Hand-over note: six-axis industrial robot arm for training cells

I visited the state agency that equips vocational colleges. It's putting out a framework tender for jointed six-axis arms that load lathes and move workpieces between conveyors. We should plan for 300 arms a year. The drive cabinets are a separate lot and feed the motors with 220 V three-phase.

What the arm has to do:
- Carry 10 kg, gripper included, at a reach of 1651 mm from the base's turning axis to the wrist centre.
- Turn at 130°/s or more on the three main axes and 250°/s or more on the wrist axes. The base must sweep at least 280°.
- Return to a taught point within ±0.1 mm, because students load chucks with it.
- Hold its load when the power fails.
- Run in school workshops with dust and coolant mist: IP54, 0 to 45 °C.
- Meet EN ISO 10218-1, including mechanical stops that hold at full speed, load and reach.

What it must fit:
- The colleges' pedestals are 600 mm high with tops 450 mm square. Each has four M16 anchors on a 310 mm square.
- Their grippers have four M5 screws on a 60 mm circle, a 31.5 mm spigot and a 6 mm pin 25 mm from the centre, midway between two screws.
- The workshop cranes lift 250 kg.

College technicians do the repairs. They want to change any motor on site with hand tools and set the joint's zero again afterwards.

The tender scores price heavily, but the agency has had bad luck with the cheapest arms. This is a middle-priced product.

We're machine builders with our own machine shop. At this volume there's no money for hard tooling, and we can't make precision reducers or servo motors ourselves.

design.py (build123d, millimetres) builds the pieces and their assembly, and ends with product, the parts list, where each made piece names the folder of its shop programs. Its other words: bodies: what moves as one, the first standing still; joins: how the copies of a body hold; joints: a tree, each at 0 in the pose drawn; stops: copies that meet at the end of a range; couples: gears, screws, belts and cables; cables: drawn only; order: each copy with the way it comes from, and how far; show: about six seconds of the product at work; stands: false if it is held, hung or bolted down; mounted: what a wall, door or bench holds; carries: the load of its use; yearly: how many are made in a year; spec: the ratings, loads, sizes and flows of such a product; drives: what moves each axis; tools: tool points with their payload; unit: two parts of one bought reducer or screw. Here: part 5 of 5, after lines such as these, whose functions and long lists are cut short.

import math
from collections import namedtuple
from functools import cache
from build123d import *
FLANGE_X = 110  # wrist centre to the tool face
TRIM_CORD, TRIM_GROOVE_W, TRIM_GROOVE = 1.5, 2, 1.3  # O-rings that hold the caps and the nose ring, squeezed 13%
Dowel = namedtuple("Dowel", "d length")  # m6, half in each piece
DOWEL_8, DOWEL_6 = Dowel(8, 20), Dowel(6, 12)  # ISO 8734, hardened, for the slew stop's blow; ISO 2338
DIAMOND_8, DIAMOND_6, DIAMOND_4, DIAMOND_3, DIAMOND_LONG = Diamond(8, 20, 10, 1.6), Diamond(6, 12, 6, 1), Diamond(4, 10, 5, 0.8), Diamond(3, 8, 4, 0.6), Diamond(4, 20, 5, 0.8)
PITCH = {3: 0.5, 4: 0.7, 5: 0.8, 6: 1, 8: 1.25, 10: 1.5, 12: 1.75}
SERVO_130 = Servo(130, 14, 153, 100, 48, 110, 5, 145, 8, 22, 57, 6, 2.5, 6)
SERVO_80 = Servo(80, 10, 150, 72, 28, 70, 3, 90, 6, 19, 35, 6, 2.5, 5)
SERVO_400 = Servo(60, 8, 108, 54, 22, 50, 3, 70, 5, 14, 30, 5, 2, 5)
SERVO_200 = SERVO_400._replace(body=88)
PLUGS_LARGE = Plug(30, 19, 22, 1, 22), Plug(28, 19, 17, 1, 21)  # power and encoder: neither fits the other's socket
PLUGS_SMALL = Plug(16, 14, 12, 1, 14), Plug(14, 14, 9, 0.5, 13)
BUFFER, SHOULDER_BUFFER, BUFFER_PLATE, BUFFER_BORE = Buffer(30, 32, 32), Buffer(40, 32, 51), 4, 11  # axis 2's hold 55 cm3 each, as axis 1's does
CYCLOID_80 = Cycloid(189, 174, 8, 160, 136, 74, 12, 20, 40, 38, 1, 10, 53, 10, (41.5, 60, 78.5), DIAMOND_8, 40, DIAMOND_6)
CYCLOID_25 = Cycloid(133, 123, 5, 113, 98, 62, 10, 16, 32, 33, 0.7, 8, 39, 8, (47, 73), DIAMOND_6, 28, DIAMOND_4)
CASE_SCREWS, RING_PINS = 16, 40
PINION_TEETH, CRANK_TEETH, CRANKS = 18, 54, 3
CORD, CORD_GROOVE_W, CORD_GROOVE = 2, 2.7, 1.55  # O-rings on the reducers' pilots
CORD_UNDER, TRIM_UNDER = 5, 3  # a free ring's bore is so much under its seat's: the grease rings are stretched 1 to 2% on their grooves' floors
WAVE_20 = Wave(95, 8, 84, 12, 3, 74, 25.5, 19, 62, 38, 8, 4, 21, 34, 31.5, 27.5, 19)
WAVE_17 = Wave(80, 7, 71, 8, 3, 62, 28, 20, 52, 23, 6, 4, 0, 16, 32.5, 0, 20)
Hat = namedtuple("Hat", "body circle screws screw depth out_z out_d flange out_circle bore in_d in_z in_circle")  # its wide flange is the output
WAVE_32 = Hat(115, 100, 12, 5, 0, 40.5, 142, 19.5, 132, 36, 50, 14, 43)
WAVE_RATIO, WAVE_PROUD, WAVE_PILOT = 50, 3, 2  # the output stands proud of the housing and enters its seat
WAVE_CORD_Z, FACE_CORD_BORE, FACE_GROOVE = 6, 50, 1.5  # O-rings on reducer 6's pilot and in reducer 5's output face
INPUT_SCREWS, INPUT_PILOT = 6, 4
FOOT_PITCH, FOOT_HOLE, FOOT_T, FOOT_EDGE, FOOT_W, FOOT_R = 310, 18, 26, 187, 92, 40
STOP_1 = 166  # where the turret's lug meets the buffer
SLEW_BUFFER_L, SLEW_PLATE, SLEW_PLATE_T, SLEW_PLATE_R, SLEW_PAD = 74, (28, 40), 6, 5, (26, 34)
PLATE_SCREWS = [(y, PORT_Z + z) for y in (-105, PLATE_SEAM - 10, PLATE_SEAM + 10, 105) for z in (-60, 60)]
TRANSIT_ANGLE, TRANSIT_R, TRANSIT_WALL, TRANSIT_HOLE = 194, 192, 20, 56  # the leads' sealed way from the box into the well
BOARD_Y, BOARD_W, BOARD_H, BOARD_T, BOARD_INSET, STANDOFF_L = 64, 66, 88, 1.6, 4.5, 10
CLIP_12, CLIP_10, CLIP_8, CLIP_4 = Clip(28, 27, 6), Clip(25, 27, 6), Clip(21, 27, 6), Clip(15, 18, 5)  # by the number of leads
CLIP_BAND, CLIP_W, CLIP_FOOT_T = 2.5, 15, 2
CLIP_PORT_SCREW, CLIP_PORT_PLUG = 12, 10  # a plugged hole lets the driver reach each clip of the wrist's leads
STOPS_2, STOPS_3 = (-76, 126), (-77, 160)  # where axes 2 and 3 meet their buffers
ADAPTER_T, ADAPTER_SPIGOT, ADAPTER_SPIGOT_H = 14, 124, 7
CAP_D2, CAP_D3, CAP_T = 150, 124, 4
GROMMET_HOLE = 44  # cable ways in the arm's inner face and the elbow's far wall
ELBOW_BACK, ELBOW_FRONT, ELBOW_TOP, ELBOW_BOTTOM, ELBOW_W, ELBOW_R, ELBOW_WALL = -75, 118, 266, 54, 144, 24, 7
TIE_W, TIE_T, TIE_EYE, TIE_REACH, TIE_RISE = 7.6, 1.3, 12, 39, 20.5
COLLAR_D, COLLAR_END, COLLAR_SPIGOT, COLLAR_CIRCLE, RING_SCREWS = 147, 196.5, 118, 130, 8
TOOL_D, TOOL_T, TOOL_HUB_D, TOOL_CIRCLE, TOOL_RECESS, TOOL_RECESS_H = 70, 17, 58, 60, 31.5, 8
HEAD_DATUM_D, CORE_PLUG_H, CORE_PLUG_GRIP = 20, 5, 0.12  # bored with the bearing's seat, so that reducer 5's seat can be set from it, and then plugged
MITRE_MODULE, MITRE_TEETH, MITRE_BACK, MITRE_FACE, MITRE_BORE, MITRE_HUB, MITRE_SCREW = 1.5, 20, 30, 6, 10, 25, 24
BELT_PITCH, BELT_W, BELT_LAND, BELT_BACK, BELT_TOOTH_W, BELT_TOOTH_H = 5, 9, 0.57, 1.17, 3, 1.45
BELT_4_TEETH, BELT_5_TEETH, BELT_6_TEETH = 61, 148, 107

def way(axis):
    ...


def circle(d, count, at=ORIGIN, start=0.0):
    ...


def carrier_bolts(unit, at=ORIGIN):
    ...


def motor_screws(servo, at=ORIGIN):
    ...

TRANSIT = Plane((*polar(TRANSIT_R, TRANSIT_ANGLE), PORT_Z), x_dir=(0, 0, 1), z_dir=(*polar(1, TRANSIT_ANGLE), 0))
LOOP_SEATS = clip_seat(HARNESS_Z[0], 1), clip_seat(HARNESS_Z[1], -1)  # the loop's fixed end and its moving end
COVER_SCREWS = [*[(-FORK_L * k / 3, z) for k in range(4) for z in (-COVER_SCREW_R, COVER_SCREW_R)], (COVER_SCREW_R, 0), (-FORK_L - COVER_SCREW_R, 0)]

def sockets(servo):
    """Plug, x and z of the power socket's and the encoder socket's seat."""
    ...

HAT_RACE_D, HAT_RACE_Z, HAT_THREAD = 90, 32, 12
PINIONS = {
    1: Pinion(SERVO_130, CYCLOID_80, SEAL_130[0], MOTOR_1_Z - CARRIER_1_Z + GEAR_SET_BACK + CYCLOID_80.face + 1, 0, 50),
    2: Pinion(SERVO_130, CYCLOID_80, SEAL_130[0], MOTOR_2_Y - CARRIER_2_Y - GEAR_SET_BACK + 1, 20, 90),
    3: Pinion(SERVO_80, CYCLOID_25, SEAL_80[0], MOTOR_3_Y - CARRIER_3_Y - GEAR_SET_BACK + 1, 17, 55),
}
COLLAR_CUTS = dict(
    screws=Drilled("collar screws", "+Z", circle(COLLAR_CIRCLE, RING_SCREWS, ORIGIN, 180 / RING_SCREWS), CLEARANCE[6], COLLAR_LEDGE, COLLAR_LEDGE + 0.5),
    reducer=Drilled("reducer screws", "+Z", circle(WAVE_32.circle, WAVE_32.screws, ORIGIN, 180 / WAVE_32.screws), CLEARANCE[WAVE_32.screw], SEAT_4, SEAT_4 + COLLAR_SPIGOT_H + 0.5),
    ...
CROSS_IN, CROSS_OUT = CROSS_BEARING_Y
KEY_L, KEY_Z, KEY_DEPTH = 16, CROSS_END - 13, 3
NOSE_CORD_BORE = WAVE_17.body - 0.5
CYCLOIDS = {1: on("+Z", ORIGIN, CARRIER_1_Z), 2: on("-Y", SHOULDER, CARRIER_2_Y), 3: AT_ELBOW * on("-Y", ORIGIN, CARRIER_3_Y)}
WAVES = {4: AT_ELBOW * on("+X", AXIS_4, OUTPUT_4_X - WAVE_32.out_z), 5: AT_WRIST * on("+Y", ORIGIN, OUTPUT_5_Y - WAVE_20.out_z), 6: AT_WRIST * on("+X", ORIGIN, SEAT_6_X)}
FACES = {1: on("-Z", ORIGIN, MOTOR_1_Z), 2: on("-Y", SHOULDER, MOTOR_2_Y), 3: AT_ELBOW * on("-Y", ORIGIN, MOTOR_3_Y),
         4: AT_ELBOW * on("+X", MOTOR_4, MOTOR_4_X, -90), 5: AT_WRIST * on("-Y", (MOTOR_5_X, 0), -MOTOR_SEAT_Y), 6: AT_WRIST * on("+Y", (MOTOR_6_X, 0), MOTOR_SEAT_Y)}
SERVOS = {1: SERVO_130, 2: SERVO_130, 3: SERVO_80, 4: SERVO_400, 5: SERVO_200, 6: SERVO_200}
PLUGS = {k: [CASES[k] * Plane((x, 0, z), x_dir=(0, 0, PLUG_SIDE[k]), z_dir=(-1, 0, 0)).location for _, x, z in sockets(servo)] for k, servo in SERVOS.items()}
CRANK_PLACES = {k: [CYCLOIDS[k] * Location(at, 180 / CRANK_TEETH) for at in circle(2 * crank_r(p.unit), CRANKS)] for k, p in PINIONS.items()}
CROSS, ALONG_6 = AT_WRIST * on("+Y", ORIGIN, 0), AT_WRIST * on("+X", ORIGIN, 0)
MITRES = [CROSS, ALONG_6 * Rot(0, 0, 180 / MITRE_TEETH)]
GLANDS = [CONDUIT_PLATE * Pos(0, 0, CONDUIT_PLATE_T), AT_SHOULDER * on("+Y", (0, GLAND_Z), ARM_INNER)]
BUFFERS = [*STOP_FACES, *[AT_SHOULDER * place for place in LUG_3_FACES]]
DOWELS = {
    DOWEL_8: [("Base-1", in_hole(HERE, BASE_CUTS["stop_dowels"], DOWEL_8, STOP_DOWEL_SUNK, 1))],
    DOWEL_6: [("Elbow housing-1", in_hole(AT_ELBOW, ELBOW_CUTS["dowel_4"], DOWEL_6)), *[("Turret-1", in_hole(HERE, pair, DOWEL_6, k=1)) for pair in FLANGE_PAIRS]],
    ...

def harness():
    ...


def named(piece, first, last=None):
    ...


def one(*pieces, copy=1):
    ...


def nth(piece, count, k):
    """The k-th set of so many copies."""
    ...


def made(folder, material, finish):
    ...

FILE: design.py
def bought(name, material, finish, grams, threads=(), **more):
    return {"bought": name, "material": material, "finish": finish, "grams": grams, **({"threads": list(threads)} if threads else {}), **more}


def thread(male, d, start, end, pitch=None):
    return {"male": male, "d": d, "pitch": pitch or PITCH[d], "from": list(start), "to": list(end)}


def cap_screw(d, length, finish="black steel"):
    return {"bought": f"ISO4762 M{d}x{length}", "finish": finish}


def dowel_piece(size):
    if size == DOWEL_8:
        return bought(f"hardened dowel pin {size.d} m6 x {size.length}, steel, ISO 8734", "hardened steel, 60 HRC", "ground steel", 7.89)
    if isinstance(size, Dowel):
        return {"bought": f"ISO2338 {size.d}x{size.length}"}
    grams = round(0.0062 * size.d ** 2 * (size.shank + 0.55 * (size.length - size.shank)), 1)
    return bought(f"diamond locating pin {size.d} x {size.length}, hardened and ground, press-fit shank p6 {size.shank} long, head e7", "tool steel", "ground steel", grams)


def servo_pieces(name, servo, rating, finish, grams):
    sold = f"AC servo motor, {servo.side} frame, 220 V, {rating}, with 24 V holding brake, thermal protector and 23-bit absolute encoder"
    return {name: bought(sold, "aluminium", finish, 0.8 * grams, [thread(True, plug.thread, (x, 0, z), (x - plug.height / 2, 0, z), plug.pitch) for plug, x, z in sockets(servo)]),
            f"{name} shaft": bought(sold, "steel", "bright steel", 0.2 * grams, [thread(False, servo.end_screw, (0, 0, servo.shaft_l), (0, 0, servo.shaft_l - 21))])}

def cycloid_pieces(name, unit, sold, grams):
    return {f"{name} case": bought(sold, "alloy steel", "grey steel", grams[0]),
            f"{name} carrier": bought(sold, "alloy steel", "bright steel", grams[1], [thread(False, unit.bolt, (*at, 0), (*at, -2 * unit.bolt)) for at in carrier_bolts(unit)]),
            f"{name} crank": bought(sold, "alloy steel", "blackened steel", grams[2])}


def wave_pieces(name, unit, sold, finish, grams):
    if isinstance(unit, Hat):
        fixed, outputs = [thread(False, unit.screw, (*at, 0), (*at, HAT_THREAD)) for at in COLLAR_CUTS["reducer"].points], []
    else:
        fixed, outputs = [], [thread(False, unit.out_screw, (*at, unit.out_z), (*at, unit.out_z - 2 * unit.out_screw - 1)) for at in circle(unit.out_circle, unit.out_screws)]
    inputs = [thread(False, 3, (*at, -unit.in_z), (*at, 5 - unit.in_z)) for at in circle(unit.in_circle, INPUT_SCREWS) if unit.bore]
    return {f"{name} housing": bought(sold, "alloy steel", finish, grams[0], fixed), f"{name} output": bought(sold, "bearing steel", "bright steel", grams[1], outputs),
            f"{name} input": bought(sold, "alloy steel", "bright steel", grams[2], inputs)}


def belt_piece(teeth):
    return bought(f"timing belt round-tooth 5 mm, {BELT_W} wide, endless, {teeth * BELT_PITCH} long, {teeth} teeth", "rubber", "black rubber", round(0.153 * teeth, 1), flexible=True)


def plug_piece(plug, rating, grams):
    return bought(f"keyed angle plug M{plug.thread}x{plug.pitch} with cord grip, IP65, {rating}", "zinc", SERVO_GREY, grams, [thread(False, plug.thread, (0, 0, 0), (0, 0, plug.height / 2), plug.pitch)])


def buffer_piece(size, grams):
    return bought(f"polyurethane stop block {size.length} x {size.width} x {size.height}, 95 Shore A, bonded to a steel plate, for one M6 screw", "rubber", "#b01a1c rubber", grams)


def clip_piece(size, grams):
    return bought(f"long-legged P-clip for a bundle of {size.bore}, rubber-lined steel {CLIP_W} wide, with its M{size.screw} hole {size.reach} from the middle", "steel", "zinc steel", grams)


def hinge(name, parent, child, frame, sense=1, limits=None):
    return {"name": name, "type": "hinge", "on": parent, "moves": child, "at": list(frame.position), "axis": list(Plane(frame).z_dir * sense), **({"range": limits} if limits else {})}


def put(copies, axis, travel):
    return {"put": copies, "from": list(way(axis) if isinstance(axis, str) else axis), "travel": travel}


def put_along(copies, *moves):
    return {"put": copies, "path": [list(move) for move in moves]}


def first(*copies):
    return {"put": list(copies)}


def group(name, *steps):
    return {"group": name, "steps": list(steps)}


def outward(frame):
    return Plane(frame).z_dir


RED, SERVO_GREY = "#d81e20 paint", "#4a4b4d paint"
ALUMINIUM, CAST_ALUMINIUM, CASE_STEEL = "aluminium 6061-T6", "aluminium A356", "case-hardening steel 16MnCr5"
JOINT_PARTS = {1: ("Large", 1, "Base pinion"), 2: ("Large", 2, "Shoulder pinion"), 3: ("Elbow", 1, "Elbow pinion")}
SERVO_COPIES = {k: one(name, f"{name} shaft", copy=n) for k, (name, n) in {1: ("Large servo", 1), 2: ("Large servo", 2), 3: ("Elbow servo", 1), 4: ("Roll servo", 1), 5: ("Wrist servo", 1), 6: ("Wrist servo", 2)}.items()}
PLUG_COPIES = {k: one(f"{size} power plug", f"{size} encoder plug", copy=n) for k in SERVOS for size, n in [("Large", k) if k < 3 else ("Small", k - 2)]}
COUPLER_KINDS = {"Bend power coupler": "key A, 6 poles, 250 V 6 A", "Bend encoder coupler": "key B, 8 poles and screen, 30 V 2 A", "Twist power coupler": "key C, 6 poles, 250 V 6 A", "Twist encoder coupler": "key D, 8 poles and screen, 30 V 2 A"}
DOWEL_NAMES = {DOWEL_8: "Large dowel", DOWEL_6: "Medium dowel", DIAMOND_8: "Large diamond pin", DIAMOND_6: "Medium diamond pin", DIAMOND_4: "Small dowel", DIAMOND_3: "Wrist dowel", DIAMOND_LONG: "Forearm dowel"}
DOWEL_COPIES = [(f"{name}-{k}", holder, place) for size, name in DOWEL_NAMES.items() for k, (holder, place) in enumerate(DOWELS[size], 1)]
POST_COPIES = ["Clip post-1", "Small cable clip-3", "Clip post screw-1"]
CRANK_COPIES = {k: nth(f"{size} reducer crank", CRANKS, n) for k, (size, n, _) in JOINT_PARTS.items()}
CRANK_RATIO = {1: -RING_PINS, 2: -RING_PINS, 3: RING_PINS}
SPUR_RATIO = CRANK_TEETH / PINION_TEETH


def dowels_in(*holders):
    return [copy for copy, holder, _ in DOWEL_COPIES if holder in one(*holders)]


def dowel_steps(piece, later=()):
    return [put([copy], outward(place), 12) for copy, holder, place in DOWEL_COPIES if holder == f"{piece}-1" and copy not in later]


def buffer_set(k):
    return [f"Shoulder buffer-{k}" if k < 3 else f"Stop buffer-{k - 2}", f"Buffer screw-{k}"]


def buffer_steps(*numbers):
    return [put([copy], outward(BUFFERS[k - 1]), travel) for k in numbers for copy, travel in zip(buffer_set(k), (10, 65 if k < 3 else 45))]


def clip_set(size, k):
    return [f"{size} cable clip-{k}", f"Clip screw-{2 * ('Large', 'Medium', 'Small').index(size) + k}"]


def wrist_clip(k):
    return one("Wrist cable clip", "Wrist clip screw", "Access plug", copy=k)


def wrist_clip_steps(k, *way_in):
    clip, screw, plug = wrist_clip(k)
    return [put_along([clip], *way_in), put([screw], "+Y", 100), put([plug], "+Y", 15)]


def gland_set(k):
    return [f"Conduit gland-{k}", *nth("Gland screw", 2, k)]


def gland_steps(k):
    return [put(copies, outward(GLANDS[k - 1]), 20) for copies in (gland_set(k)[:1], gland_set(k)[1:])]


def pulley_set(k):
    return one("Small pulley", "Pulley disc", "Pulley screw", copy=k)


def belt_motor(k):
    return [SERVO_COPIES[k][0], *PLUG_COPIES[k], f"Motor plate-{k - 3}", *nth("Small servo screw", 4, k - 3), *nth("Motor plate washer", 4, k - 3), *nth("Motor plate screw", 4, k - 3)]


def case_side(k):
    size, n, _ = JOINT_PARTS[k]
    return [*one(f"{size} reducer case", f"{size} case O-ring", copy=n), *nth(f"{size} case screw", CASE_SCREWS, n)]


def carrier_side(k):
    size, n, _ = JOINT_PARTS[k]
    return [*one(f"{size} reducer carrier", f"{size} carrier O-ring", copy=n), *nth(f"{size} carrier bolt", len(carrier_bolts(PINIONS[k].unit)), n)]


def cycloid_steps(k, axis):
    """The reducer gets its O-rings and is screwed into its housing."""
    (case, case_ring, *screws), (carrier, carrier_ring, *_) = case_side(k), carrier_side(k)
    return [group(f"reducer {k}", first(case, carrier, *CRANK_COPIES[k]), put([case_ring], -way(axis), 40), put([carrier_ring], axis, 10)), put([f"@reducer {k}"], axis, 150), put(screws, axis, 130)]


def plug_steps(k):
    return [put([copy], outward(place), 15) for copy, place in zip(PLUG_COPIES[k], PLUGS[k])]


def pinion_set(k):
    size, n, pinion = JOINT_PARTS[k]
    return [f"{pinion}-1", f"{size} sealing ring-{n}", f"{pinion} screw-1"]


def port_set(k):
    """The copper ring and the screw that shut the arm's grease port at axis k."""
    return [f"Large sealing ring-{k + 1}", f"Grease port screw-{k - 1}"]


def geared_motor(k):
    return group(f"motor {k}", first(*SERVO_COPIES[k]), *[put([copy], outward(FACES[k]), 95) for copy in pinion_set(k)])


def servo_screw_steps(k):
    """The screws come in from the corners, under the motor's end shield."""
    frame = Plane(FACES[k])
    return [put_along([copy], frame.z_dir * -53, (frame.x_dir * u + frame.y_dir * v) * 0.3) for copy, (u, v) in zip(nth("Large servo screw", 4, k), motor_screws(SERVO_130))]


def disc_steps(k, out):
    return [put([copy], out, 35) for copy in pulley_set(k)[1:]]


def plated_motor(k, *more):
    out = outward(FACES[k])
    return group(f"motor {k}", first(*SERVO_COPIES[k]), put([f"Motor plate-{k - 3}"], out, 35), put(nth("Small servo screw", 4, k - 3), -out, 130), put([f"Small pulley-{k - 3}"], out, 35), *more)


def wrist_motor_steps(k, belt, *pulleys):
    """The belt slides over both pulleys' open ends before their discs go on; the plugs come in through the window in the other cheek."""
    out = outward(FACES[k])
    return [plated_motor(k), put([f"@motor {k}"], out, 140), *[put(nth(f"Motor plate {part}", 4, k - 3), out, 50) for part in ("washer", "screw")],
            put([belt], out, 15), *[step for n in pulleys for step in disc_steps(n, out)], *[put_along([copy], (0, 0, 8.5), out * -90) for copy in PLUG_COPIES[k]]]


def wave_copies(name):
    return one(f"{name} reducer housing", f"{name} reducer output", f"{name} reducer input")


product = {
    "name": "Six-axis industrial robot arm, 10 kg, 1651 mm",
    "yearly": 300,
    "pieces": {
        "Base": made("base", "cast iron", RED),  # EN-GJL-300
        "Turret": made("turret", "ductile iron", RED),  # this and the lower arm: EN-GJS-500-7
        "Lower arm": made("lower_arm", "ductile iron", RED),
        "Elbow housing": made("elbow_housing", CAST_ALUMINIUM, RED),
        "Elbow cover": made("elbow_cover", CAST_ALUMINIUM, RED),
        "Forearm": made("forearm", CAST_ALUMINIUM, RED),
        "Side cover": made("side_cover", CAST_ALUMINIUM, RED),
        "Wrist head": made("wrist_head", CAST_ALUMINIUM, RED),
        "Motor flange": made("motor_flange", ALUMINIUM, RED),
        "Shoulder cap": made("shoulder_cap", ALUMINIUM, RED),
        "Elbow cap": made("elbow_cap", ALUMINIUM, RED),
        "Collar": made("collar", ALUMINIUM, RED),
        "Output ring": made("output_ring", ALUMINIUM, RED),
        "Nose ring": made("nose_ring", ALUMINIUM, RED),
        "Tool flange": made("tool_flange", "steel C45", "blackened steel"),
        "Stop block": made("stop_block", "steel C45", RED),
        "Harness bracket": made("harness_bracket", "mild steel S235", "black paint"),
        "Conduit plate": made("conduit_plate", "mild steel S235", RED),
        "Service cover": made("service_cover", "mild steel S235", RED),
        "Clip post": made("clip_post", ALUMINIUM, "aluminium"),
        "Base pinion": made("base_pinion", CASE_STEEL, "bright steel"),
        "Shoulder pinion": made("shoulder_pinion", CASE_STEEL, "bright steel"),
        "Elbow pinion": made("elbow_pinion", CASE_STEEL, "bright steel"),
        "Small pulley": made("small_pulley", ALUMINIUM, "aluminium"),
        "Roll pulley": made("roll_pulley", ALUMINIUM, "aluminium"),
        "Bend pulley": made("bend_pulley", ALUMINIUM, "aluminium"),
        "Pulley disc": made("pulley_disc", "steel C45", "zinc steel"),
        "Motor plate": made("motor_plate", "mild steel S235", "zinc steel"),
        "Cable tube": made("cable_tube", "acetal (POM)", "white plastic"),
        "Bearing sleeve": made("bearing_sleeve", "steel C45", "blackened steel"),
        "Cross shaft": made("cross_shaft", "alloy steel 42CrMo4", "bright steel"),
        "Spacer": made("spacer", "steel C45", "ground steel"),
        "Connector plate": made("connector_plate", "mild steel S235", RED),
        "Battery lid": made("battery_lid", "mild steel S235", RED),
        "Plate gasket": made("plate_gasket", "rubber NBR", "black rubber"),
        "Elbow gasket": made("elbow_gasket", "rubber NBR", "black rubber"),
        "Side gasket": made("side_gasket", "rubber NBR", "black rubber"),
        "Battery board": made("battery_board", "FR4", "green plastic"),
        **servo_pieces("Large servo", SERVO_130, "2 kW, 7.7 N m, 23 N m peak, 3000 rpm top", SERVO_GREY, 10500),
        **servo_pieces("Elbow servo", SERVO_80, "1 kW, 3.2 N m, 9.5 N m peak, 4500 rpm top", SERVO_GREY, 3900),
        **servo_pieces("Roll servo", SERVO_400, "400 W, 1.27 N m, 3.8 N m peak, 5000 rpm top", SERVO_GREY, 1700),
        **servo_pieces("Wrist servo", SERVO_200, "200 W, 0.64 N m, 1.9 N m peak, 5000 rpm top", SERVO_GREY, 1300),
        **cycloid_pieces("Large reducer", CYCLOID_80, "cycloidal reducer, size 80, 121 to 1, 784 N m, 1960 N m peak, with angular main bearings and lip seal", (4000, 4400, 300)),
        **cycloid_pieces("Elbow reducer", CYCLOID_25, "cycloidal reducer, size 25, 121 to 1, 245 N m, 612 N m peak, with angular main bearings and lip seal", (1650, 1850, 100)),
        **wave_pieces("Roll reducer", WAVE_32, "strain wave reducer, size 32, hat type, 50 to 1, 76 N m, sealed, with hollow input 36 and crossed roller bearing for 580 N m of tilting moment", "grey steel", (1600, 1400, 210)),
        **wave_pieces("Bend reducer", WAVE_20, "strain wave reducer, size 20, 50 to 1, 25 N m, sealed, with hollow input and crossed roller bearing", "grey steel", (938, 276, 120)),
        **wave_pieces("Twist reducer", WAVE_17, "strain wave reducer, input shaft unit 17, 50 to 1, 16 N m, sealed, with crossed roller bearing", RED, (560, 200, 70)),
        "Roll belt": belt_piece(BELT_4_TEETH), "Bend belt": belt_piece(BELT_5_TEETH), "Twist belt": belt_piece(BELT_6_TEETH),
        "Mitre gear": bought("mitre gear, module 1.5, 20 teeth, hardened, bore 10", "steel", "blackened steel", 60, [thread(False, 4, (MITRE_BORE / 2, 0, MITRE_SCREW), (MITRE_HUB / 2, 0, MITRE_SCREW))]),
        "Support bearing outer": bought("thin section bearing 50 x 65 x 7, radial, 6.1 kN, sealed, C3", "bearing steel", "ground steel", 34),
        "Support bearing inner": bought("thin section bearing 50 x 65 x 7, radial, 6.1 kN, sealed, C3", "bearing steel", "ground steel", 18),
        "Cross bearing outer": bought("deep groove ball bearing 15 x 28 x 7, 4.3 kN, sealed both sides, C3", "bearing steel", "ground steel", 11),
        "Cross bearing inner": bought("deep groove ball bearing 15 x 28 x 7, 4.3 kN, sealed both sides, C3", "bearing steel", "ground steel", 5),
        "Cross seal": bought("rotary shaft seal 18 x 26 x 4, type A, fkm", "rubber", "black rubber", 2),
        "Head seal": bought("rotary shaft seal 48 x 62 x 8, type A, nbr", "rubber", "black rubber", 19),
        "Core plug": bought(f"sealing cup plug DIN 443, {HEAD_DATUM_D} mm", "steel", "zinc steel", 4.2),
        "Bend output O-ring": {"bought": f"ORING {FACE_CORD_BORE}x{CORD}"}, "Twist pilot O-ring": {"bought": f"ORING {WAVE_17.body - CORD_UNDER + 1}x{CORD}"},
        "Gear shim": bought("shim ring 10 x 16 x 0.5, steel, DIN 988", "steel", "bright steel", 0.48),
        **{name: dowel_piece(size) for size, name in DOWEL_NAMES.items()},
        "Key": bought(f"parallel key DIN6885 A 5 x 5 x {KEY_L}", "steel", "bright steel", 3),
        "Large pinion seal": bought("rotary shaft seal 35 x 52 x 7, type A, nbr", "rubber", "black rubber", 18),
        "Elbow pinion seal": bought("rotary shaft seal 30 x 47 x 7, type A, nbr", "rubber", "black rubber", 16),
        **{f"{size} {part} O-ring": {"bought": f"ORING {d - CORD_UNDER}x{CORD}"} for size, unit in (("Large", CYCLOID_80), ("Elbow", CYCLOID_25)) for part, d in (("case", unit.pilot), ("carrier", unit.carrier))},
        "Motor flange O-ring": {"bought": f"ORING {ADAPTER_SPIGOT - CORD_UNDER}x{CORD}"}, "Nose O-ring": {"bought": f"ORING {NOSE_CORD_BORE}x{TRIM_CORD}"},
        **{f"{name} cap O-ring": {"bought": f"ORING {d - TRIM_UNDER}x{TRIM_CORD}"} for name, d in (("Shoulder", CAP_D2), ("Elbow", CAP_D3))},
        "Large sealing ring": bought("copper sealing ring DIN 7603 A 6 x 10 x 1", "copper", "copper", 0.4),
        "Elbow sealing ring": bought("copper sealing ring DIN 7603 A 5 x 7.5 x 1", "copper", "copper", 0.2),
        "Hose fitting": bought("push-in fitting M6, 6 mm tube, straight, 10 bar", "brass", "nickel", 11, [thread(True, 6, (0, 0, 0), (0, 0, -5))]),
        "Earth tag": bought("insulated earth lug, ring for M6, crimped on 2.5 mm2", "copper", "tin", 1.2),
        **{name: bought(f"in-line connector pair, push-pull, {kind}", "brass", "nickel", 30) for name, kind in COUPLER_KINDS.items()},
        "Shoulder buffer": buffer_piece(SHOULDER_BUFFER, 106),
        "Stop buffer": buffer_piece(BUFFER, 58),
        "Slew buffer": bought(f"polyurethane buffer {SLEW_PAD[0]} x {SLEW_PAD[1]} x {SLEW_BUFFER_L + 1}, 95 Shore A, bonded between two steel plates", "rubber", "#b01a1c rubber", 165),
        "Motor socket": bought("heavy-duty panel housing with pin insert, size 16 B, 40 poles and earth, 500 V 16 A, IP65", "aluminium", "grey paint", 290),
        "Encoder socket": bought("heavy-duty panel socket, size 10 B, 42 poles and screen, 250 V 10 A, IP65", "aluminium", "grey paint", 220),
        "Standoff": bought(f"hexagon standoff M3 x {STANDOFF_L}, male and female", "brass", "brass", 2, [thread(True, 3, (0, 0, 0), (0, 0, -6)), thread(False, 3, (0, 0, STANDOFF_L), (0, 0, STANDOFF_L - 7))]),
        "Large power plug": plug_piece(PLUGS_LARGE[0], "6 poles, 250 V, 30 A peak, for a lead of 10", 70), "Large encoder plug": plug_piece(PLUGS_LARGE[1], "9 poles and screen, 30 V 2 A, for a lead of 5.5", 55),
        "Small power plug": plug_piece(PLUGS_SMALL[0], "6 poles, 250 V, 16 A peak, for leads of 6.5 to 8", 15), "Small encoder plug": plug_piece(PLUGS_SMALL[1], "8 poles and screen, 30 V 2 A, for a lead of 5.5", 12),
        "Large cable clip": clip_piece(CLIP_12, 19), "Medium cable clip": clip_piece(CLIP_10, 17), "Small cable clip": clip_piece(CLIP_8, 15), "Wrist cable clip": clip_piece(CLIP_4, 11),
        "Conduit gland": bought("split flange gland for corrugated conduit NW 23, swivelling, with strain relief insert", "PA6", "black plastic", 38),
        "Cable tie": bought(f"cable tie {TIE_W} x 200 with eyelet for M6", "PA6", "black plastic", 3, flexible=True),
        "Grommet": bought(f"split cable grommet, hole {GROMMET_HOLE}, bore {CLIP_8.bore}", "rubber", "black rubber", 13),
        "Base transit": bought(f"split multi-cable grommet, hole {TRANSIT_HOLE}, wall {TRANSIT_WALL}, 12 bores, IP54", "rubber", "black rubber", 60),
        "Elbow transit": bought(f"split multi-cable grommet, hole {GROMMET_HOLE}, wall {ELBOW_WALL}, 6 bores, IP54", "rubber", "black rubber", 19),
        # Every screw is set with thread locker, which also seals those in through holes and the grease plugs. The carriers' faces and reducer 5's output take liquid gasket round their bolts.
        # The cycloidal reducers and the head's gear room (two thirds full) take lithium EP gear grease, NLGI 00, each between a pair of plugs; the strain wave units come greased.
        "Earth screw": cap_screw(6, 10, "zinc steel"), "Motor plate washer": {"bought": "ISO7089 M5"},
        "Plate screw": cap_screw(5, 14), "Socket screw": cap_screw(4, 10), "Board screw": cap_screw(3, 6), "Clip screw": cap_screw(6, 10),
        "Large case screw": cap_screw(8, 35), "Large carrier bolt": cap_screw(10, 35), "Large servo screw": cap_screw(8, 50),
        "Elbow case screw": cap_screw(5, 25), "Elbow carrier bolt": cap_screw(8, 25), "Elbow servo screw": cap_screw(6, 18),
        **{f"{name} screw": cap_screw(PINIONS[k].servo.end_screw, PINIONS[k].screw_l) for k, (_, _, name) in JOINT_PARTS.items()},
        "Collar screw": cap_screw(6, 25), "Roll reducer screw": cap_screw(5, 25), "Roll pulley screw": cap_screw(3, 10), "Forearm screw": cap_screw(5, 40),
        "Stop block screw": cap_screw(10, 25), "Buffer screw": cap_screw(6, 12), "Bracket screw": cap_screw(6, 12), "Clip post screw": cap_screw(6, 80),
        "Small servo screw": cap_screw(5, 14), "Motor plate screw": cap_screw(5, 14), "Elbow cover screw": cap_screw(4, 20),
        "Bend reducer screw": cap_screw(3, 14), "Bend pulley screw": cap_screw(3, 8), "Head screw": cap_screw(4, 16), "Sleeve screw": cap_screw(4, 12),
        "Twist reducer screw": cap_screw(3, 16), "Tool flange screw": cap_screw(4, 20),
        "Service cover screw": cap_screw(5, 10), "Conduit plate screw": cap_screw(6, 14), "Gland screw": cap_screw(5, 12), "Wrist clip screw": cap_screw(CLIP_4.screw, 10),
        "Access plug": {"bought": f"ISO4026 M{CLIP_PORT_SCREW}x{CLIP_PORT_PLUG}"},
        "Pulley screw": {"bought": "ISO10642 M5x16"}, "Side cover screw": {"bought": "ISO10642 M4x12", "finish": RED},
        "Grease plug": {"bought": "ISO4026 M6x6"}, "Grease port screw": cap_screw(6, 10), "Gear set screw": {"bought": "ISO4026 M4x8"},
    },
    "bodies": {
        "base": one("Base"),
        "turret": ["Turret-1", *carrier_side(1), *case_side(2), *named("Motor flange", 1, 2), *named("Motor flange O-ring", 1, 2), *named("Large pinion seal", 1, 2), *named("Large servo", 1, 2), *named("Large servo screw", 1, 8),
                   *PLUG_COPIES[1], *PLUG_COPIES[2], *named("Grease plug", 2, 3), *buffer_set(1), *buffer_set(2), *dowels_in("Turret"),
                   *clip_set("Large", 2), *clip_set("Medium", 1), *clip_set("Medium", 2), "Conduit plate-1", *named("Conduit plate screw", 1, 2), *gland_set(1)],
        "arm": [*one("Lower arm", "Shoulder cap", "Shoulder cap O-ring", "Elbow cap", "Elbow cap O-ring", "Harness bracket"), *carrier_side(2), *carrier_side(3), *port_set(2), *port_set(3), "Grommet-1", *gland_set(2),
                *buffer_set(3), *buffer_set(4), *named("Bracket screw", 1, 2), *clip_set("Small", 1), *clip_set("Small", 2), *dowels_in("Lower arm")],
        "elbow": [*one("Elbow housing", "Elbow pinion seal", "Elbow servo", "Collar", "Roll reducer housing", "Roll belt", "Elbow gasket", "Elbow cover"), *case_side(3), *named("Elbow servo screw", 1, 4), *PLUG_COPIES[3],
                  *named("Collar screw", 1, RING_SCREWS), *named("Roll reducer screw", 1, WAVE_32.screws), *belt_motor(4), *named("Elbow cover screw", 1, 4), "Grease plug-4",
                  "Elbow transit-1", "Cable tie-1", "Clip screw-7", *wrist_clip(1), *one(*COUPLER_KINDS), *POST_COPIES, *dowels_in("Elbow housing", "Collar")],
        "forearm": [*one("Forearm", "Roll reducer output", "Output ring", "Cable tube", "Bend reducer housing", "Bend belt", "Twist belt", "Bearing sleeve", "Support bearing inner", "Cross seal"),
                    *named("Forearm screw", 1, WAVE_32.screws), *named("Bend reducer screw", 1, WAVE_20.screws), *belt_motor(5), *belt_motor(6), *named("Sleeve screw", 1, 6),
                    *named("Cross bearing outer", 1, 2), *named("Side gasket", 1, 2), *named("Side cover", 1, 2), *named("Side cover screw", 1, 2 * len(COVER_SCREWS)), *wrist_clip(2), *dowels_in("Forearm")],
        "head": [*one("Wrist head", "Bend reducer output", "Support bearing outer", "Twist reducer housing", "Nose ring", "Nose O-ring"), *named("Head screw", 1, WAVE_20.out_screws), *named("Twist reducer screw", 1, WAVE_17.screws),
                 *one("Head seal", "Core plug", "Bend output O-ring", "Twist pilot O-ring"), *named("Grease plug", 5, 6), *dowels_in("Wrist head")],
        "flange": [*one("Tool flange", "Twist reducer output"), *named("Tool flange screw", 1, WAVE_17.out_screws), *dowels_in("Tool flange")],
        **{f"rotor {k}": [SERVO_COPIES[k][1], *pinion_set(k)] for k in JOINT_PARTS},
        **{f"crank {k}{letter}": [copy] for k in JOINT_PARTS for letter, copy in zip("abc", CRANK_COPIES[k])},
        **{f"rotor {k}": [SERVO_COPIES[k][1], *pulley_set(k - 3)] for k in (4, 5, 6)},
        "input 4": [*one("Roll reducer input", "Roll pulley"), *named("Roll pulley screw", 1, INPUT_SCREWS)],
        "input 5": [*one("Bend reducer input", "Bend pulley"), *named("Bend pulley screw", 1, INPUT_SCREWS)],
        "cross shaft": [*one("Cross shaft", "Spacer", "Key", "Mitre gear", "Gear set screw", "Gear shim"), *named("Cross bearing inner", 1, 2), *pulley_set(4)],
        "input 6": ["Twist reducer input-1", *one("Mitre gear", "Gear set screw", "Gear shim", copy=2)],
    },
    "joins": [
        # the caps and the nose ring have play, and hold by the friction of their squeezed O-rings
        *[[f"{name} cap O-ring-1", other, "press"] for name in ("Shoulder", "Elbow") for other in (f"{name} cap-1", "Lower arm-1")],
        ["Nose O-ring-1", "Nose ring-1", "press"], ["Nose O-ring-1", "Twist reducer housing-1", "press"],
        *[[f"Large pinion seal-{k}", f"Motor flange-{k}", "press"] for k in (1, 2)], ["Elbow pinion seal-1", "Elbow housing-1", "press"],
        ["Head seal-1", "Wrist head-1", "press"], ["Core plug-1", "Wrist head-1", "press"], ["Slew buffer-1", "Stop block-1", "press"],
        # of each bearing, the ring that turns against its load is pressed and the other slides
        ["Support bearing outer-1", "Wrist head-1", "press"], *[[f"Cross bearing inner-{k}", "Cross shaft-1", "press"] for k in (1, 2)], ["Cross seal-1", "Bearing sleeve-1", "press"],
        *[[copy, holder, "press"] for copy, holder, _ in DOWEL_COPIES],
        ["Grommet-1", "Lower arm-1", "snap"], ["Base transit-1", "Base-1", "snap"], ["Elbow transit-1", "Elbow housing-1", "snap"],
        *[["Cable tie-1", copy, "tie"] for copy in one(*COUPLER_KINDS)],
    ],
    "joints": [
        hinge("axis 1", "base", "turret", CYCLOIDS[1], 1, [-165, 165]),
        hinge("axis 2", "turret", "arm", CYCLOIDS[2], -1, [-75, 125]),  # the longer part of the range is forward
        hinge("axis 3", "arm", "elbow", CYCLOIDS[3], 1, [-75, 145]),
        hinge("axis 4", "elbow", "forearm", WAVES[4], 1, [-178, 178]),
        hinge("axis 5", "forearm", "head", WAVES[5], 1, [-125, 125]),
        hinge("axis 6", "head", "flange", WAVES[6], 1, [-720, 720]),
        *[hinge(f"crank {k}{letter}", parent, f"crank {k}{letter}", place, sense) for k, parent, sense in ((1, "turret", 1), (2, "arm", -1), (3, "arm", 1)) for letter, place in zip("abc", CRANK_PLACES[k])],
        *[hinge(f"rotor {k}", parent, f"rotor {k}", FACES[k], sense) for k, parent, sense in ((1, "turret", -1), (2, "turret", -1), (3, "elbow", 1), (4, "elbow", 1), (5, "forearm", -1), (6, "forearm", 1))],
        hinge("input 4", "elbow", "input 4", WAVES[4]),
        hinge("input 5", "forearm", "input 5", WAVES[5]),
        hinge("input 6", "head", "input 6", WAVES[6]),
        hinge("cross shaft", "head", "cross shaft", CROSS * Pos(0, 0, CROSS_OUT)),
    ],
    "stops": [
        *[{"joint": "axis 1", "at": at, "between": ["Turret-1", "Slew buffer-1"]} for at in (-STOP_1, STOP_1)],
        *[{"joint": "axis 2", "at": at, "between": ["Lower arm-1", f"Shoulder buffer-{k}"]} for k, at in enumerate(STOPS_2, 1)],
        *[{"joint": "axis 3", "at": at, "between": ["Elbow housing-1", f"Stop buffer-{k}"]} for k, at in enumerate(STOPS_3[::-1], 1)],
    ],
    "couples": [
        *[{"follows": f"crank {k}{letter}", "drive": f"axis {k}", "ratio": CRANK_RATIO[k], "between": [copy, (carrier_side if k < 3 else case_side)(k)[0]], "unit": True} for k in JOINT_PARTS for letter, copy in zip("abc", CRANK_COPIES[k])],
        # on axes 2 and 3 the cranks ride round the pinion, which adds one turn in 120
        *[{"follows": f"rotor {k}", "drive": f"crank {k}a", "ratio": -SPUR_RATIO - (k > 1) / RING_PINS, "between": [f"{name}-1", CRANK_COPIES[k][0]]} for k, (_, _, name) in JOINT_PARTS.items()],
        *[{"follows": f"input {k}", "drive": f"axis {k}", "ratio": -WAVE_RATIO, "between": one(f"{name} reducer input", f"{name} reducer output"), "unit": True} for k, name in ((4, "Roll"), (5, "Bend"), (6, "Twist"))],
        {"follows": "rotor 4", "drive": "input 4", "between": ["Small pulley-1", "Roll pulley-1"], "belt": "Roll belt-1"},
        {"follows": "rotor 5", "drive": "input 5", "between": ["Small pulley-2", "Bend pulley-1"], "belt": "Bend belt-1"},
        {"follows": "cross shaft", "drive": "input 6", "ratio": -1, "between": ["Mitre gear-1", "Mitre gear-2"]},
        {"follows": "rotor 6", "drive": "cross shaft", "between": ["Small pulley-3", "Small pulley-4"], "belt": "Twist belt-1"},
    ],
    # Rated and peak: at most the reducer's rating and motor x ratio x efficiency (0.8 cycloidal, 0.7 strain wave); the amplifiers limit the peaks.
    "drives": [{"joint": f"axis {k}", "by": SERVO_COPIES[k], "rated": rated, "peak": peak, "speed": speed, "brake": True, **({"with": "axis 5"} if k == 6 else {})}
               for k, rated, peak, speed in ((1, 730, 1960, 150), (2, 740, 1960, 148), (3, 245, 612, 160), (4, 39, 98, 300), (5, 25, 56, 300), (6, 16, 34, 500))],
    "tools": [{"on": "Tool flange-1", "at": list((ALONG_6 * Pos(0, 0, FLANGE_X)).position), "payload_kg": 10}],
    # Rails, from the control cabinet, which is left out:
    #   220 V three-phase PWM from six servo amplifiers, through the motor socket (16 A a pole; two poles a phase for motors 1 and 2):
    #     motors 1 and 2, 7.5 A rated and 23 A peak, leads 4 x 1.5 + 2 x 0.5 mm2, d 10; motor 3, 5 A and 15 A, 4 x 1 + 2 x 0.34, d 8;
    #     motor 4, 2.8 A and 8.4 A, motors 5 and 6, 1.6 A and 4.8 A, 4 x 0.5 + 2 x 0.25, d 6.5.
    #   24 V DC, 4 A, from the cabinet's brake relays, on the thin pair of each motor lead: 0.9 A for brakes 1 and 2, 0.5 A for 3, 0.3 A for 4 to 6.
    #   5 V DC, 0.15 A each, from each amplifier's encoder input, through the encoder socket: three screened pairs (supply, RS-485, battery), d 5.5.
    #   3.6 V, 0.2 mA, from the battery board's two lithium cells, by a lead of d 4.5 to the encoder socket and on along each battery pair.
    #   Earth, from the motor socket to each motor's frame and so to its link, and by a wire of 2.5 mm2 to the base's earth screw. The lower arm holds sheathed leads only.
    # Power and encoder connectors differ in size and key throughout, so that none fits another's place.
    # The leads of motors 5 and 6 part at four differently keyed couplers behind the elbow cover, which frees the roll belt and the forearm.
    # The thick cables are woven sleeves round the bundle and, across axis 2, a self-supporting corrugated conduit, NW 23 in PA6. The last cable is reducer 1's grease hose.
    # The bundle is clamped on both sides of axes 1 to 4. The wrist's leads are torsion cables, and lie loose between their two clips.
    # Each amplifier trips on overload and on its motor's thermal protector, which the encoder reports.
    # The stop buttons on the cabinet and the pendant open two contactors before the amplifiers and drop the brake relays.
    "cables": harness(),
    "order": [
        first("Base-1"), *dowel_steps("Base"), put(["Hose fitting-1"], "-Z", 100), put_along(["Hose fitting-2"], (0, -10, 0), (0, 0, -25)), put(["Grease plug-1"], "+Y", 20),
        group("stop", first("Stop block-1"), put(["Slew buffer-1"], "+X", 35)), put(["@stop"], "+Z", 20), put(named("Stop block screw", 1, 2), "+Z", 65),
        put(["Base transit-1"], -TRANSIT.z_dir, 30),
        put_along(["Earth tag-1"], (-20, 0, 0), (0, -20, 0), (-70, 0, 0)), put(["Earth screw-1"], "-X", 90),
        *cycloid_steps(1, "+Z"),
        group("connector panel", first("Connector plate-1"), put(one("Motor socket", "Encoder socket"), "-X", 20), put(named("Socket screw", 1, 8), "-X", 35)),
        group("battery", first("Battery lid-1"), put(named("Standoff", 1, 4), "+X", 20), put(["Battery board-1"], "+X", 10), put(named("Board screw", 1, 4), "+X", 10)),
        put(["Plate gasket-1"], "-X", 10), put(["@connector panel"], "-X", 40), put(["@battery"], "-X", 40), put(named("Plate screw", 1, len(PLATE_SCREWS)), "-X", 40),
        group("turret", first("Turret-1"), *dowel_steps("Turret"), *buffer_steps(1, 2)),
        put(["@turret"], "+Z", 80), put(carrier_side(1)[2:], "+Z", 400),
        # the slack loop is laid and clamped through the service hatch
        *[step for k, lift in ((1, 15), (2, -40)) for clip, screw in [clip_set("Large", k)] for step in (put_along([clip], (0, 10, 0), (0, 0, lift), (0, 80, 0)), put([screw], outward(LOOP_SEATS[k - 1]), 90))],
        put(["Service cover-1"], "+Y", 10), put(named("Service cover screw", 1, 4), "+Y", 20), *[put([copy], "+Z", 60) for k in (1, 2) for copy in clip_set("Medium", k)],
        *[group(f"flange {k}", first(f"Motor flange-{k}"), put(one("Large pinion seal", "Motor flange O-ring", copy=k), outward(FACES[k]), 10)) for k in (1, 2)],
        put(["@flange 1"], "+Z", 330), geared_motor(1), put(["@motor 1"], "+Z", 420), *servo_screw_steps(1), put(["Grease plug-2"], "+Y", 40),
        *cycloid_steps(2, "-Y"),
        group("arm", first("Lower arm-1"), *dowel_steps("Lower arm"), *buffer_steps(3, 4), put(["Grommet-1"], "+Y", 15), *gland_steps(2)),
        put(["@arm"], "-Y", 45), put(carrier_side(2)[2:], "-Y", 110), *[put([copy], "-Y", 100) for copy in port_set(2)],
        put(["Harness bracket-1"], "+Y", 15), put(named("Bracket screw", 1, 2), "+Y", 25), *[put([copy], "+Z", 40) for k in (1, 2) for copy in clip_set("Small", k)],
        put(["@flange 2"], "+Y", 20), geared_motor(2), put(["@motor 2"], "+Y", 150), *servo_screw_steps(2), put(["Grease plug-3"], "+Z", 50),
        put(["Conduit plate-1"], "+Z", 20), put(named("Conduit plate screw", 1, 2), "+Z", 25), *gland_steps(1),
        group("elbow", first("Elbow housing-1"), *dowel_steps("Elbow housing"), put(["Elbow pinion seal-1"], "-Y", 70), put(["Elbow transit-1"], "+Y", 15), *cycloid_steps(3, "-Y")),

        put(["@elbow"], "+Y", 30), put(carrier_side(3)[2:], "-Y", 100), *[put([copy], "-Y", 90) for copy in port_set(3)],
        geared_motor(3), put(["@motor 3"], "+Y", 210), put(named("Elbow servo screw", 1, 4), "+Y", 190), put(["Grease plug-4"], "-Z", 15), *plug_steps(1), *plug_steps(2), *plug_steps(3),
        *[put([copy], "+Y", 90) for copy in POST_COPIES],
        *[group(name, first(f"{name}-1"), put([f"{name} O-ring-1"], "+Y", 10)) for name in ("Shoulder cap", "Elbow cap")], put(["@Shoulder cap"], "-Y", 80), put(["@Elbow cap"], "-Y", 80),
        group("collar", first("Collar-1"), *dowel_steps("Collar")), put(["@collar"], "+X", 20), put(named("Collar screw", 1, RING_SCREWS), "+X", 70),
        group("forearm", first("Forearm-1"), *dowel_steps("Forearm"), put(["Output ring-1"], "-X", 25), put(["Cable tube-1"], "-X", 20), put(wave_copies("Roll"), "-X", 100),
              put(named("Forearm screw", 1, WAVE_32.screws), "-X", 80), put(["Roll pulley-1"], "-X", 50), put(named("Roll pulley screw", 1, INPUT_SCREWS), "-X", 50)),
        put(["@forearm"], "+X", 100), put(named("Roll reducer screw", 1, WAVE_32.screws), "-X", 260),
        # the roll belt is shut in on its motor's pulley at the bench, and slides over the large pulley's open end as the motor goes home
        plated_motor(4, put(["Roll belt-1"], "+X", 15), *disc_steps(1, "+X"), *plug_steps(4)), put_along(["@motor 4"], (-17.5, 0, 0), (0, 0, -7), (-125, 0, 0), (0, 0, -8), (-90, 0, 0)),
        *[put(nth(f"Motor plate {part}", 4, 1), "-X", 190) for part in ("washer", "screw")],
        group("reducer 5", first(*wave_copies("Bend")), put(["Bend output O-ring-1"], "+Y", 10), put(["Bend pulley-1"], "-Y", 10), put(named("Bend pulley screw", 1, INPUT_SCREWS), "-Y", 15)),
        group("head", first("Wrist head-1"), *dowel_steps("Wrist head", ["Small dowel-2"]), put(["Core plug-1"], "-Y", 15), put(["Head seal-1"], "+Y", 25),
              put(one("Support bearing outer", "Support bearing inner"), "+Y", 15), put(["Grease plug-5"], "-Z", 15), put(["Grease plug-6"], "-X", 15)),
        # the head is held between the cast cheeks, and reducer 5 comes through the near one squarely into its seat
        put(["@head"], "+X", 130), put(["@reducer 5"], "-Y", 50), put(named("Bend reducer screw", 1, WAVE_20.screws), "-Y", 60), put(["Small dowel-2"], "+Y", 140),
        put(named("Head screw", 1, WAVE_20.out_screws), "+Y", 135),
        group("reducer 6", first(*wave_copies("Twist")), put(["Twist pilot O-ring-1"], "-X", 30), put(["Gear shim-2"], "-X", 25), put(["Mitre gear-2"], "-X", 25), put(["Gear set screw-2"], Plane(MITRES[1]).x_dir, 12)),
        put(["@reducer 6"], "+X", 65), put(named("Twist reducer screw", 1, WAVE_17.screws), "+X", 35),
        group("nose", first("Nose ring-1"), put(["Nose O-ring-1"], "-X", 10)), put(["@nose"], "+X", 20),
        group("tool flange", first("Tool flange-1"), *dowel_steps("Tool flange")), put(["@tool flange"], "+X", 20), put(named("Tool flange screw", 1, WAVE_17.out_screws), "+X", 40),
        group("sleeve", first("Bearing sleeve-1"), put(["Cross seal-1"], "-Y", 20)),
        group("cross drive", first("Cross shaft-1"), put(one("Cross bearing outer", "Cross bearing inner"), "+Y", 65), put(["Spacer-1"], "+Y", 55), put(["@sleeve"], "+Y", 65),
              put(one("Cross bearing outer", "Cross bearing inner", copy=2), "+Y", 35), put(["Gear shim-1"], "-Y", 25), put(["Mitre gear-1"], "-Y", 25), put(["Gear set screw-1"], "+X", 12), put(["Key-1"], "+X", 10), put(["Small pulley-4"], "+Y", 35)),
        put(["@cross drive"], "+Y", 80), put(named("Sleeve screw", 1, 6), "+Y", 50),
        *wrist_clip_steps(1, (0, 10, 0), (0, 0, 8), (-200, 0, 0)), *wrist_clip_steps(2, (0, 10, 0), (0, 0, -10), (90, 0, 0), (0, 110, 0)),
        *wrist_motor_steps(5, "Bend belt-1", 2), *wrist_motor_steps(6, "Twist belt-1", 3, 4),
        *[put(copies, axis, 30) for k, axis in ((1, "-Y"), (2, "+Y")) for copies in ([f"Side gasket-{k}"], [f"Side cover-{k}"], nth("Side cover screw", len(COVER_SCREWS), k))],
        group("couplers", first("Cable tie-1"), *[put([copy], "+Y", 45) for copy in one(*COUPLER_KINDS)]), put(["@couplers"], "-X", 90), put(["Clip screw-7"], "-X", 90),
        put(["Elbow gasket-1"], "-X", 10), put(["Elbow cover-1"], "-X", 10), put(named("Elbow cover screw", 1, 4), "-X", 45),
    ],
    "show": [
        {"move": {"axis 1": -60, "axis 2": 35, "axis 3": 10, "axis 5": 65}, "seconds": 1.2},
        {"move": {"axis 2": 55, "axis 3": 15, "axis 5": 50}, "seconds": 0.6},
        {"move": {"axis 1": -20, "axis 2": 5, "axis 3": 25, "axis 4": 90, "axis 5": -40, "axis 6": 180}, "seconds": 1.1},
        {"move": {"axis 1": 110, "axis 2": 30, "axis 3": -10, "axis 4": 0, "axis 5": 50, "axis 6": 360}, "seconds": 1.4},
        {"move": {"axis 2": 50, "axis 3": 0, "axis 5": 40}, "seconds": 0.5},
        {"move": {f"axis {k}": 0 for k in SERVOS}, "seconds": 1.4},
    ],
    "carries": [{"on": ["Tool flange-1"], "newtons": 98}],
    "stands": False,
    "mounted": ["Base-1"],
    "spec": {"grams": 196000, "volts": 220, "ip": 54, "mates": [["Base-1", f"holes {FOOT_PITCH}"], ["Tool flange-1", f"PCD {TOOL_CIRCLE}"]]},
}
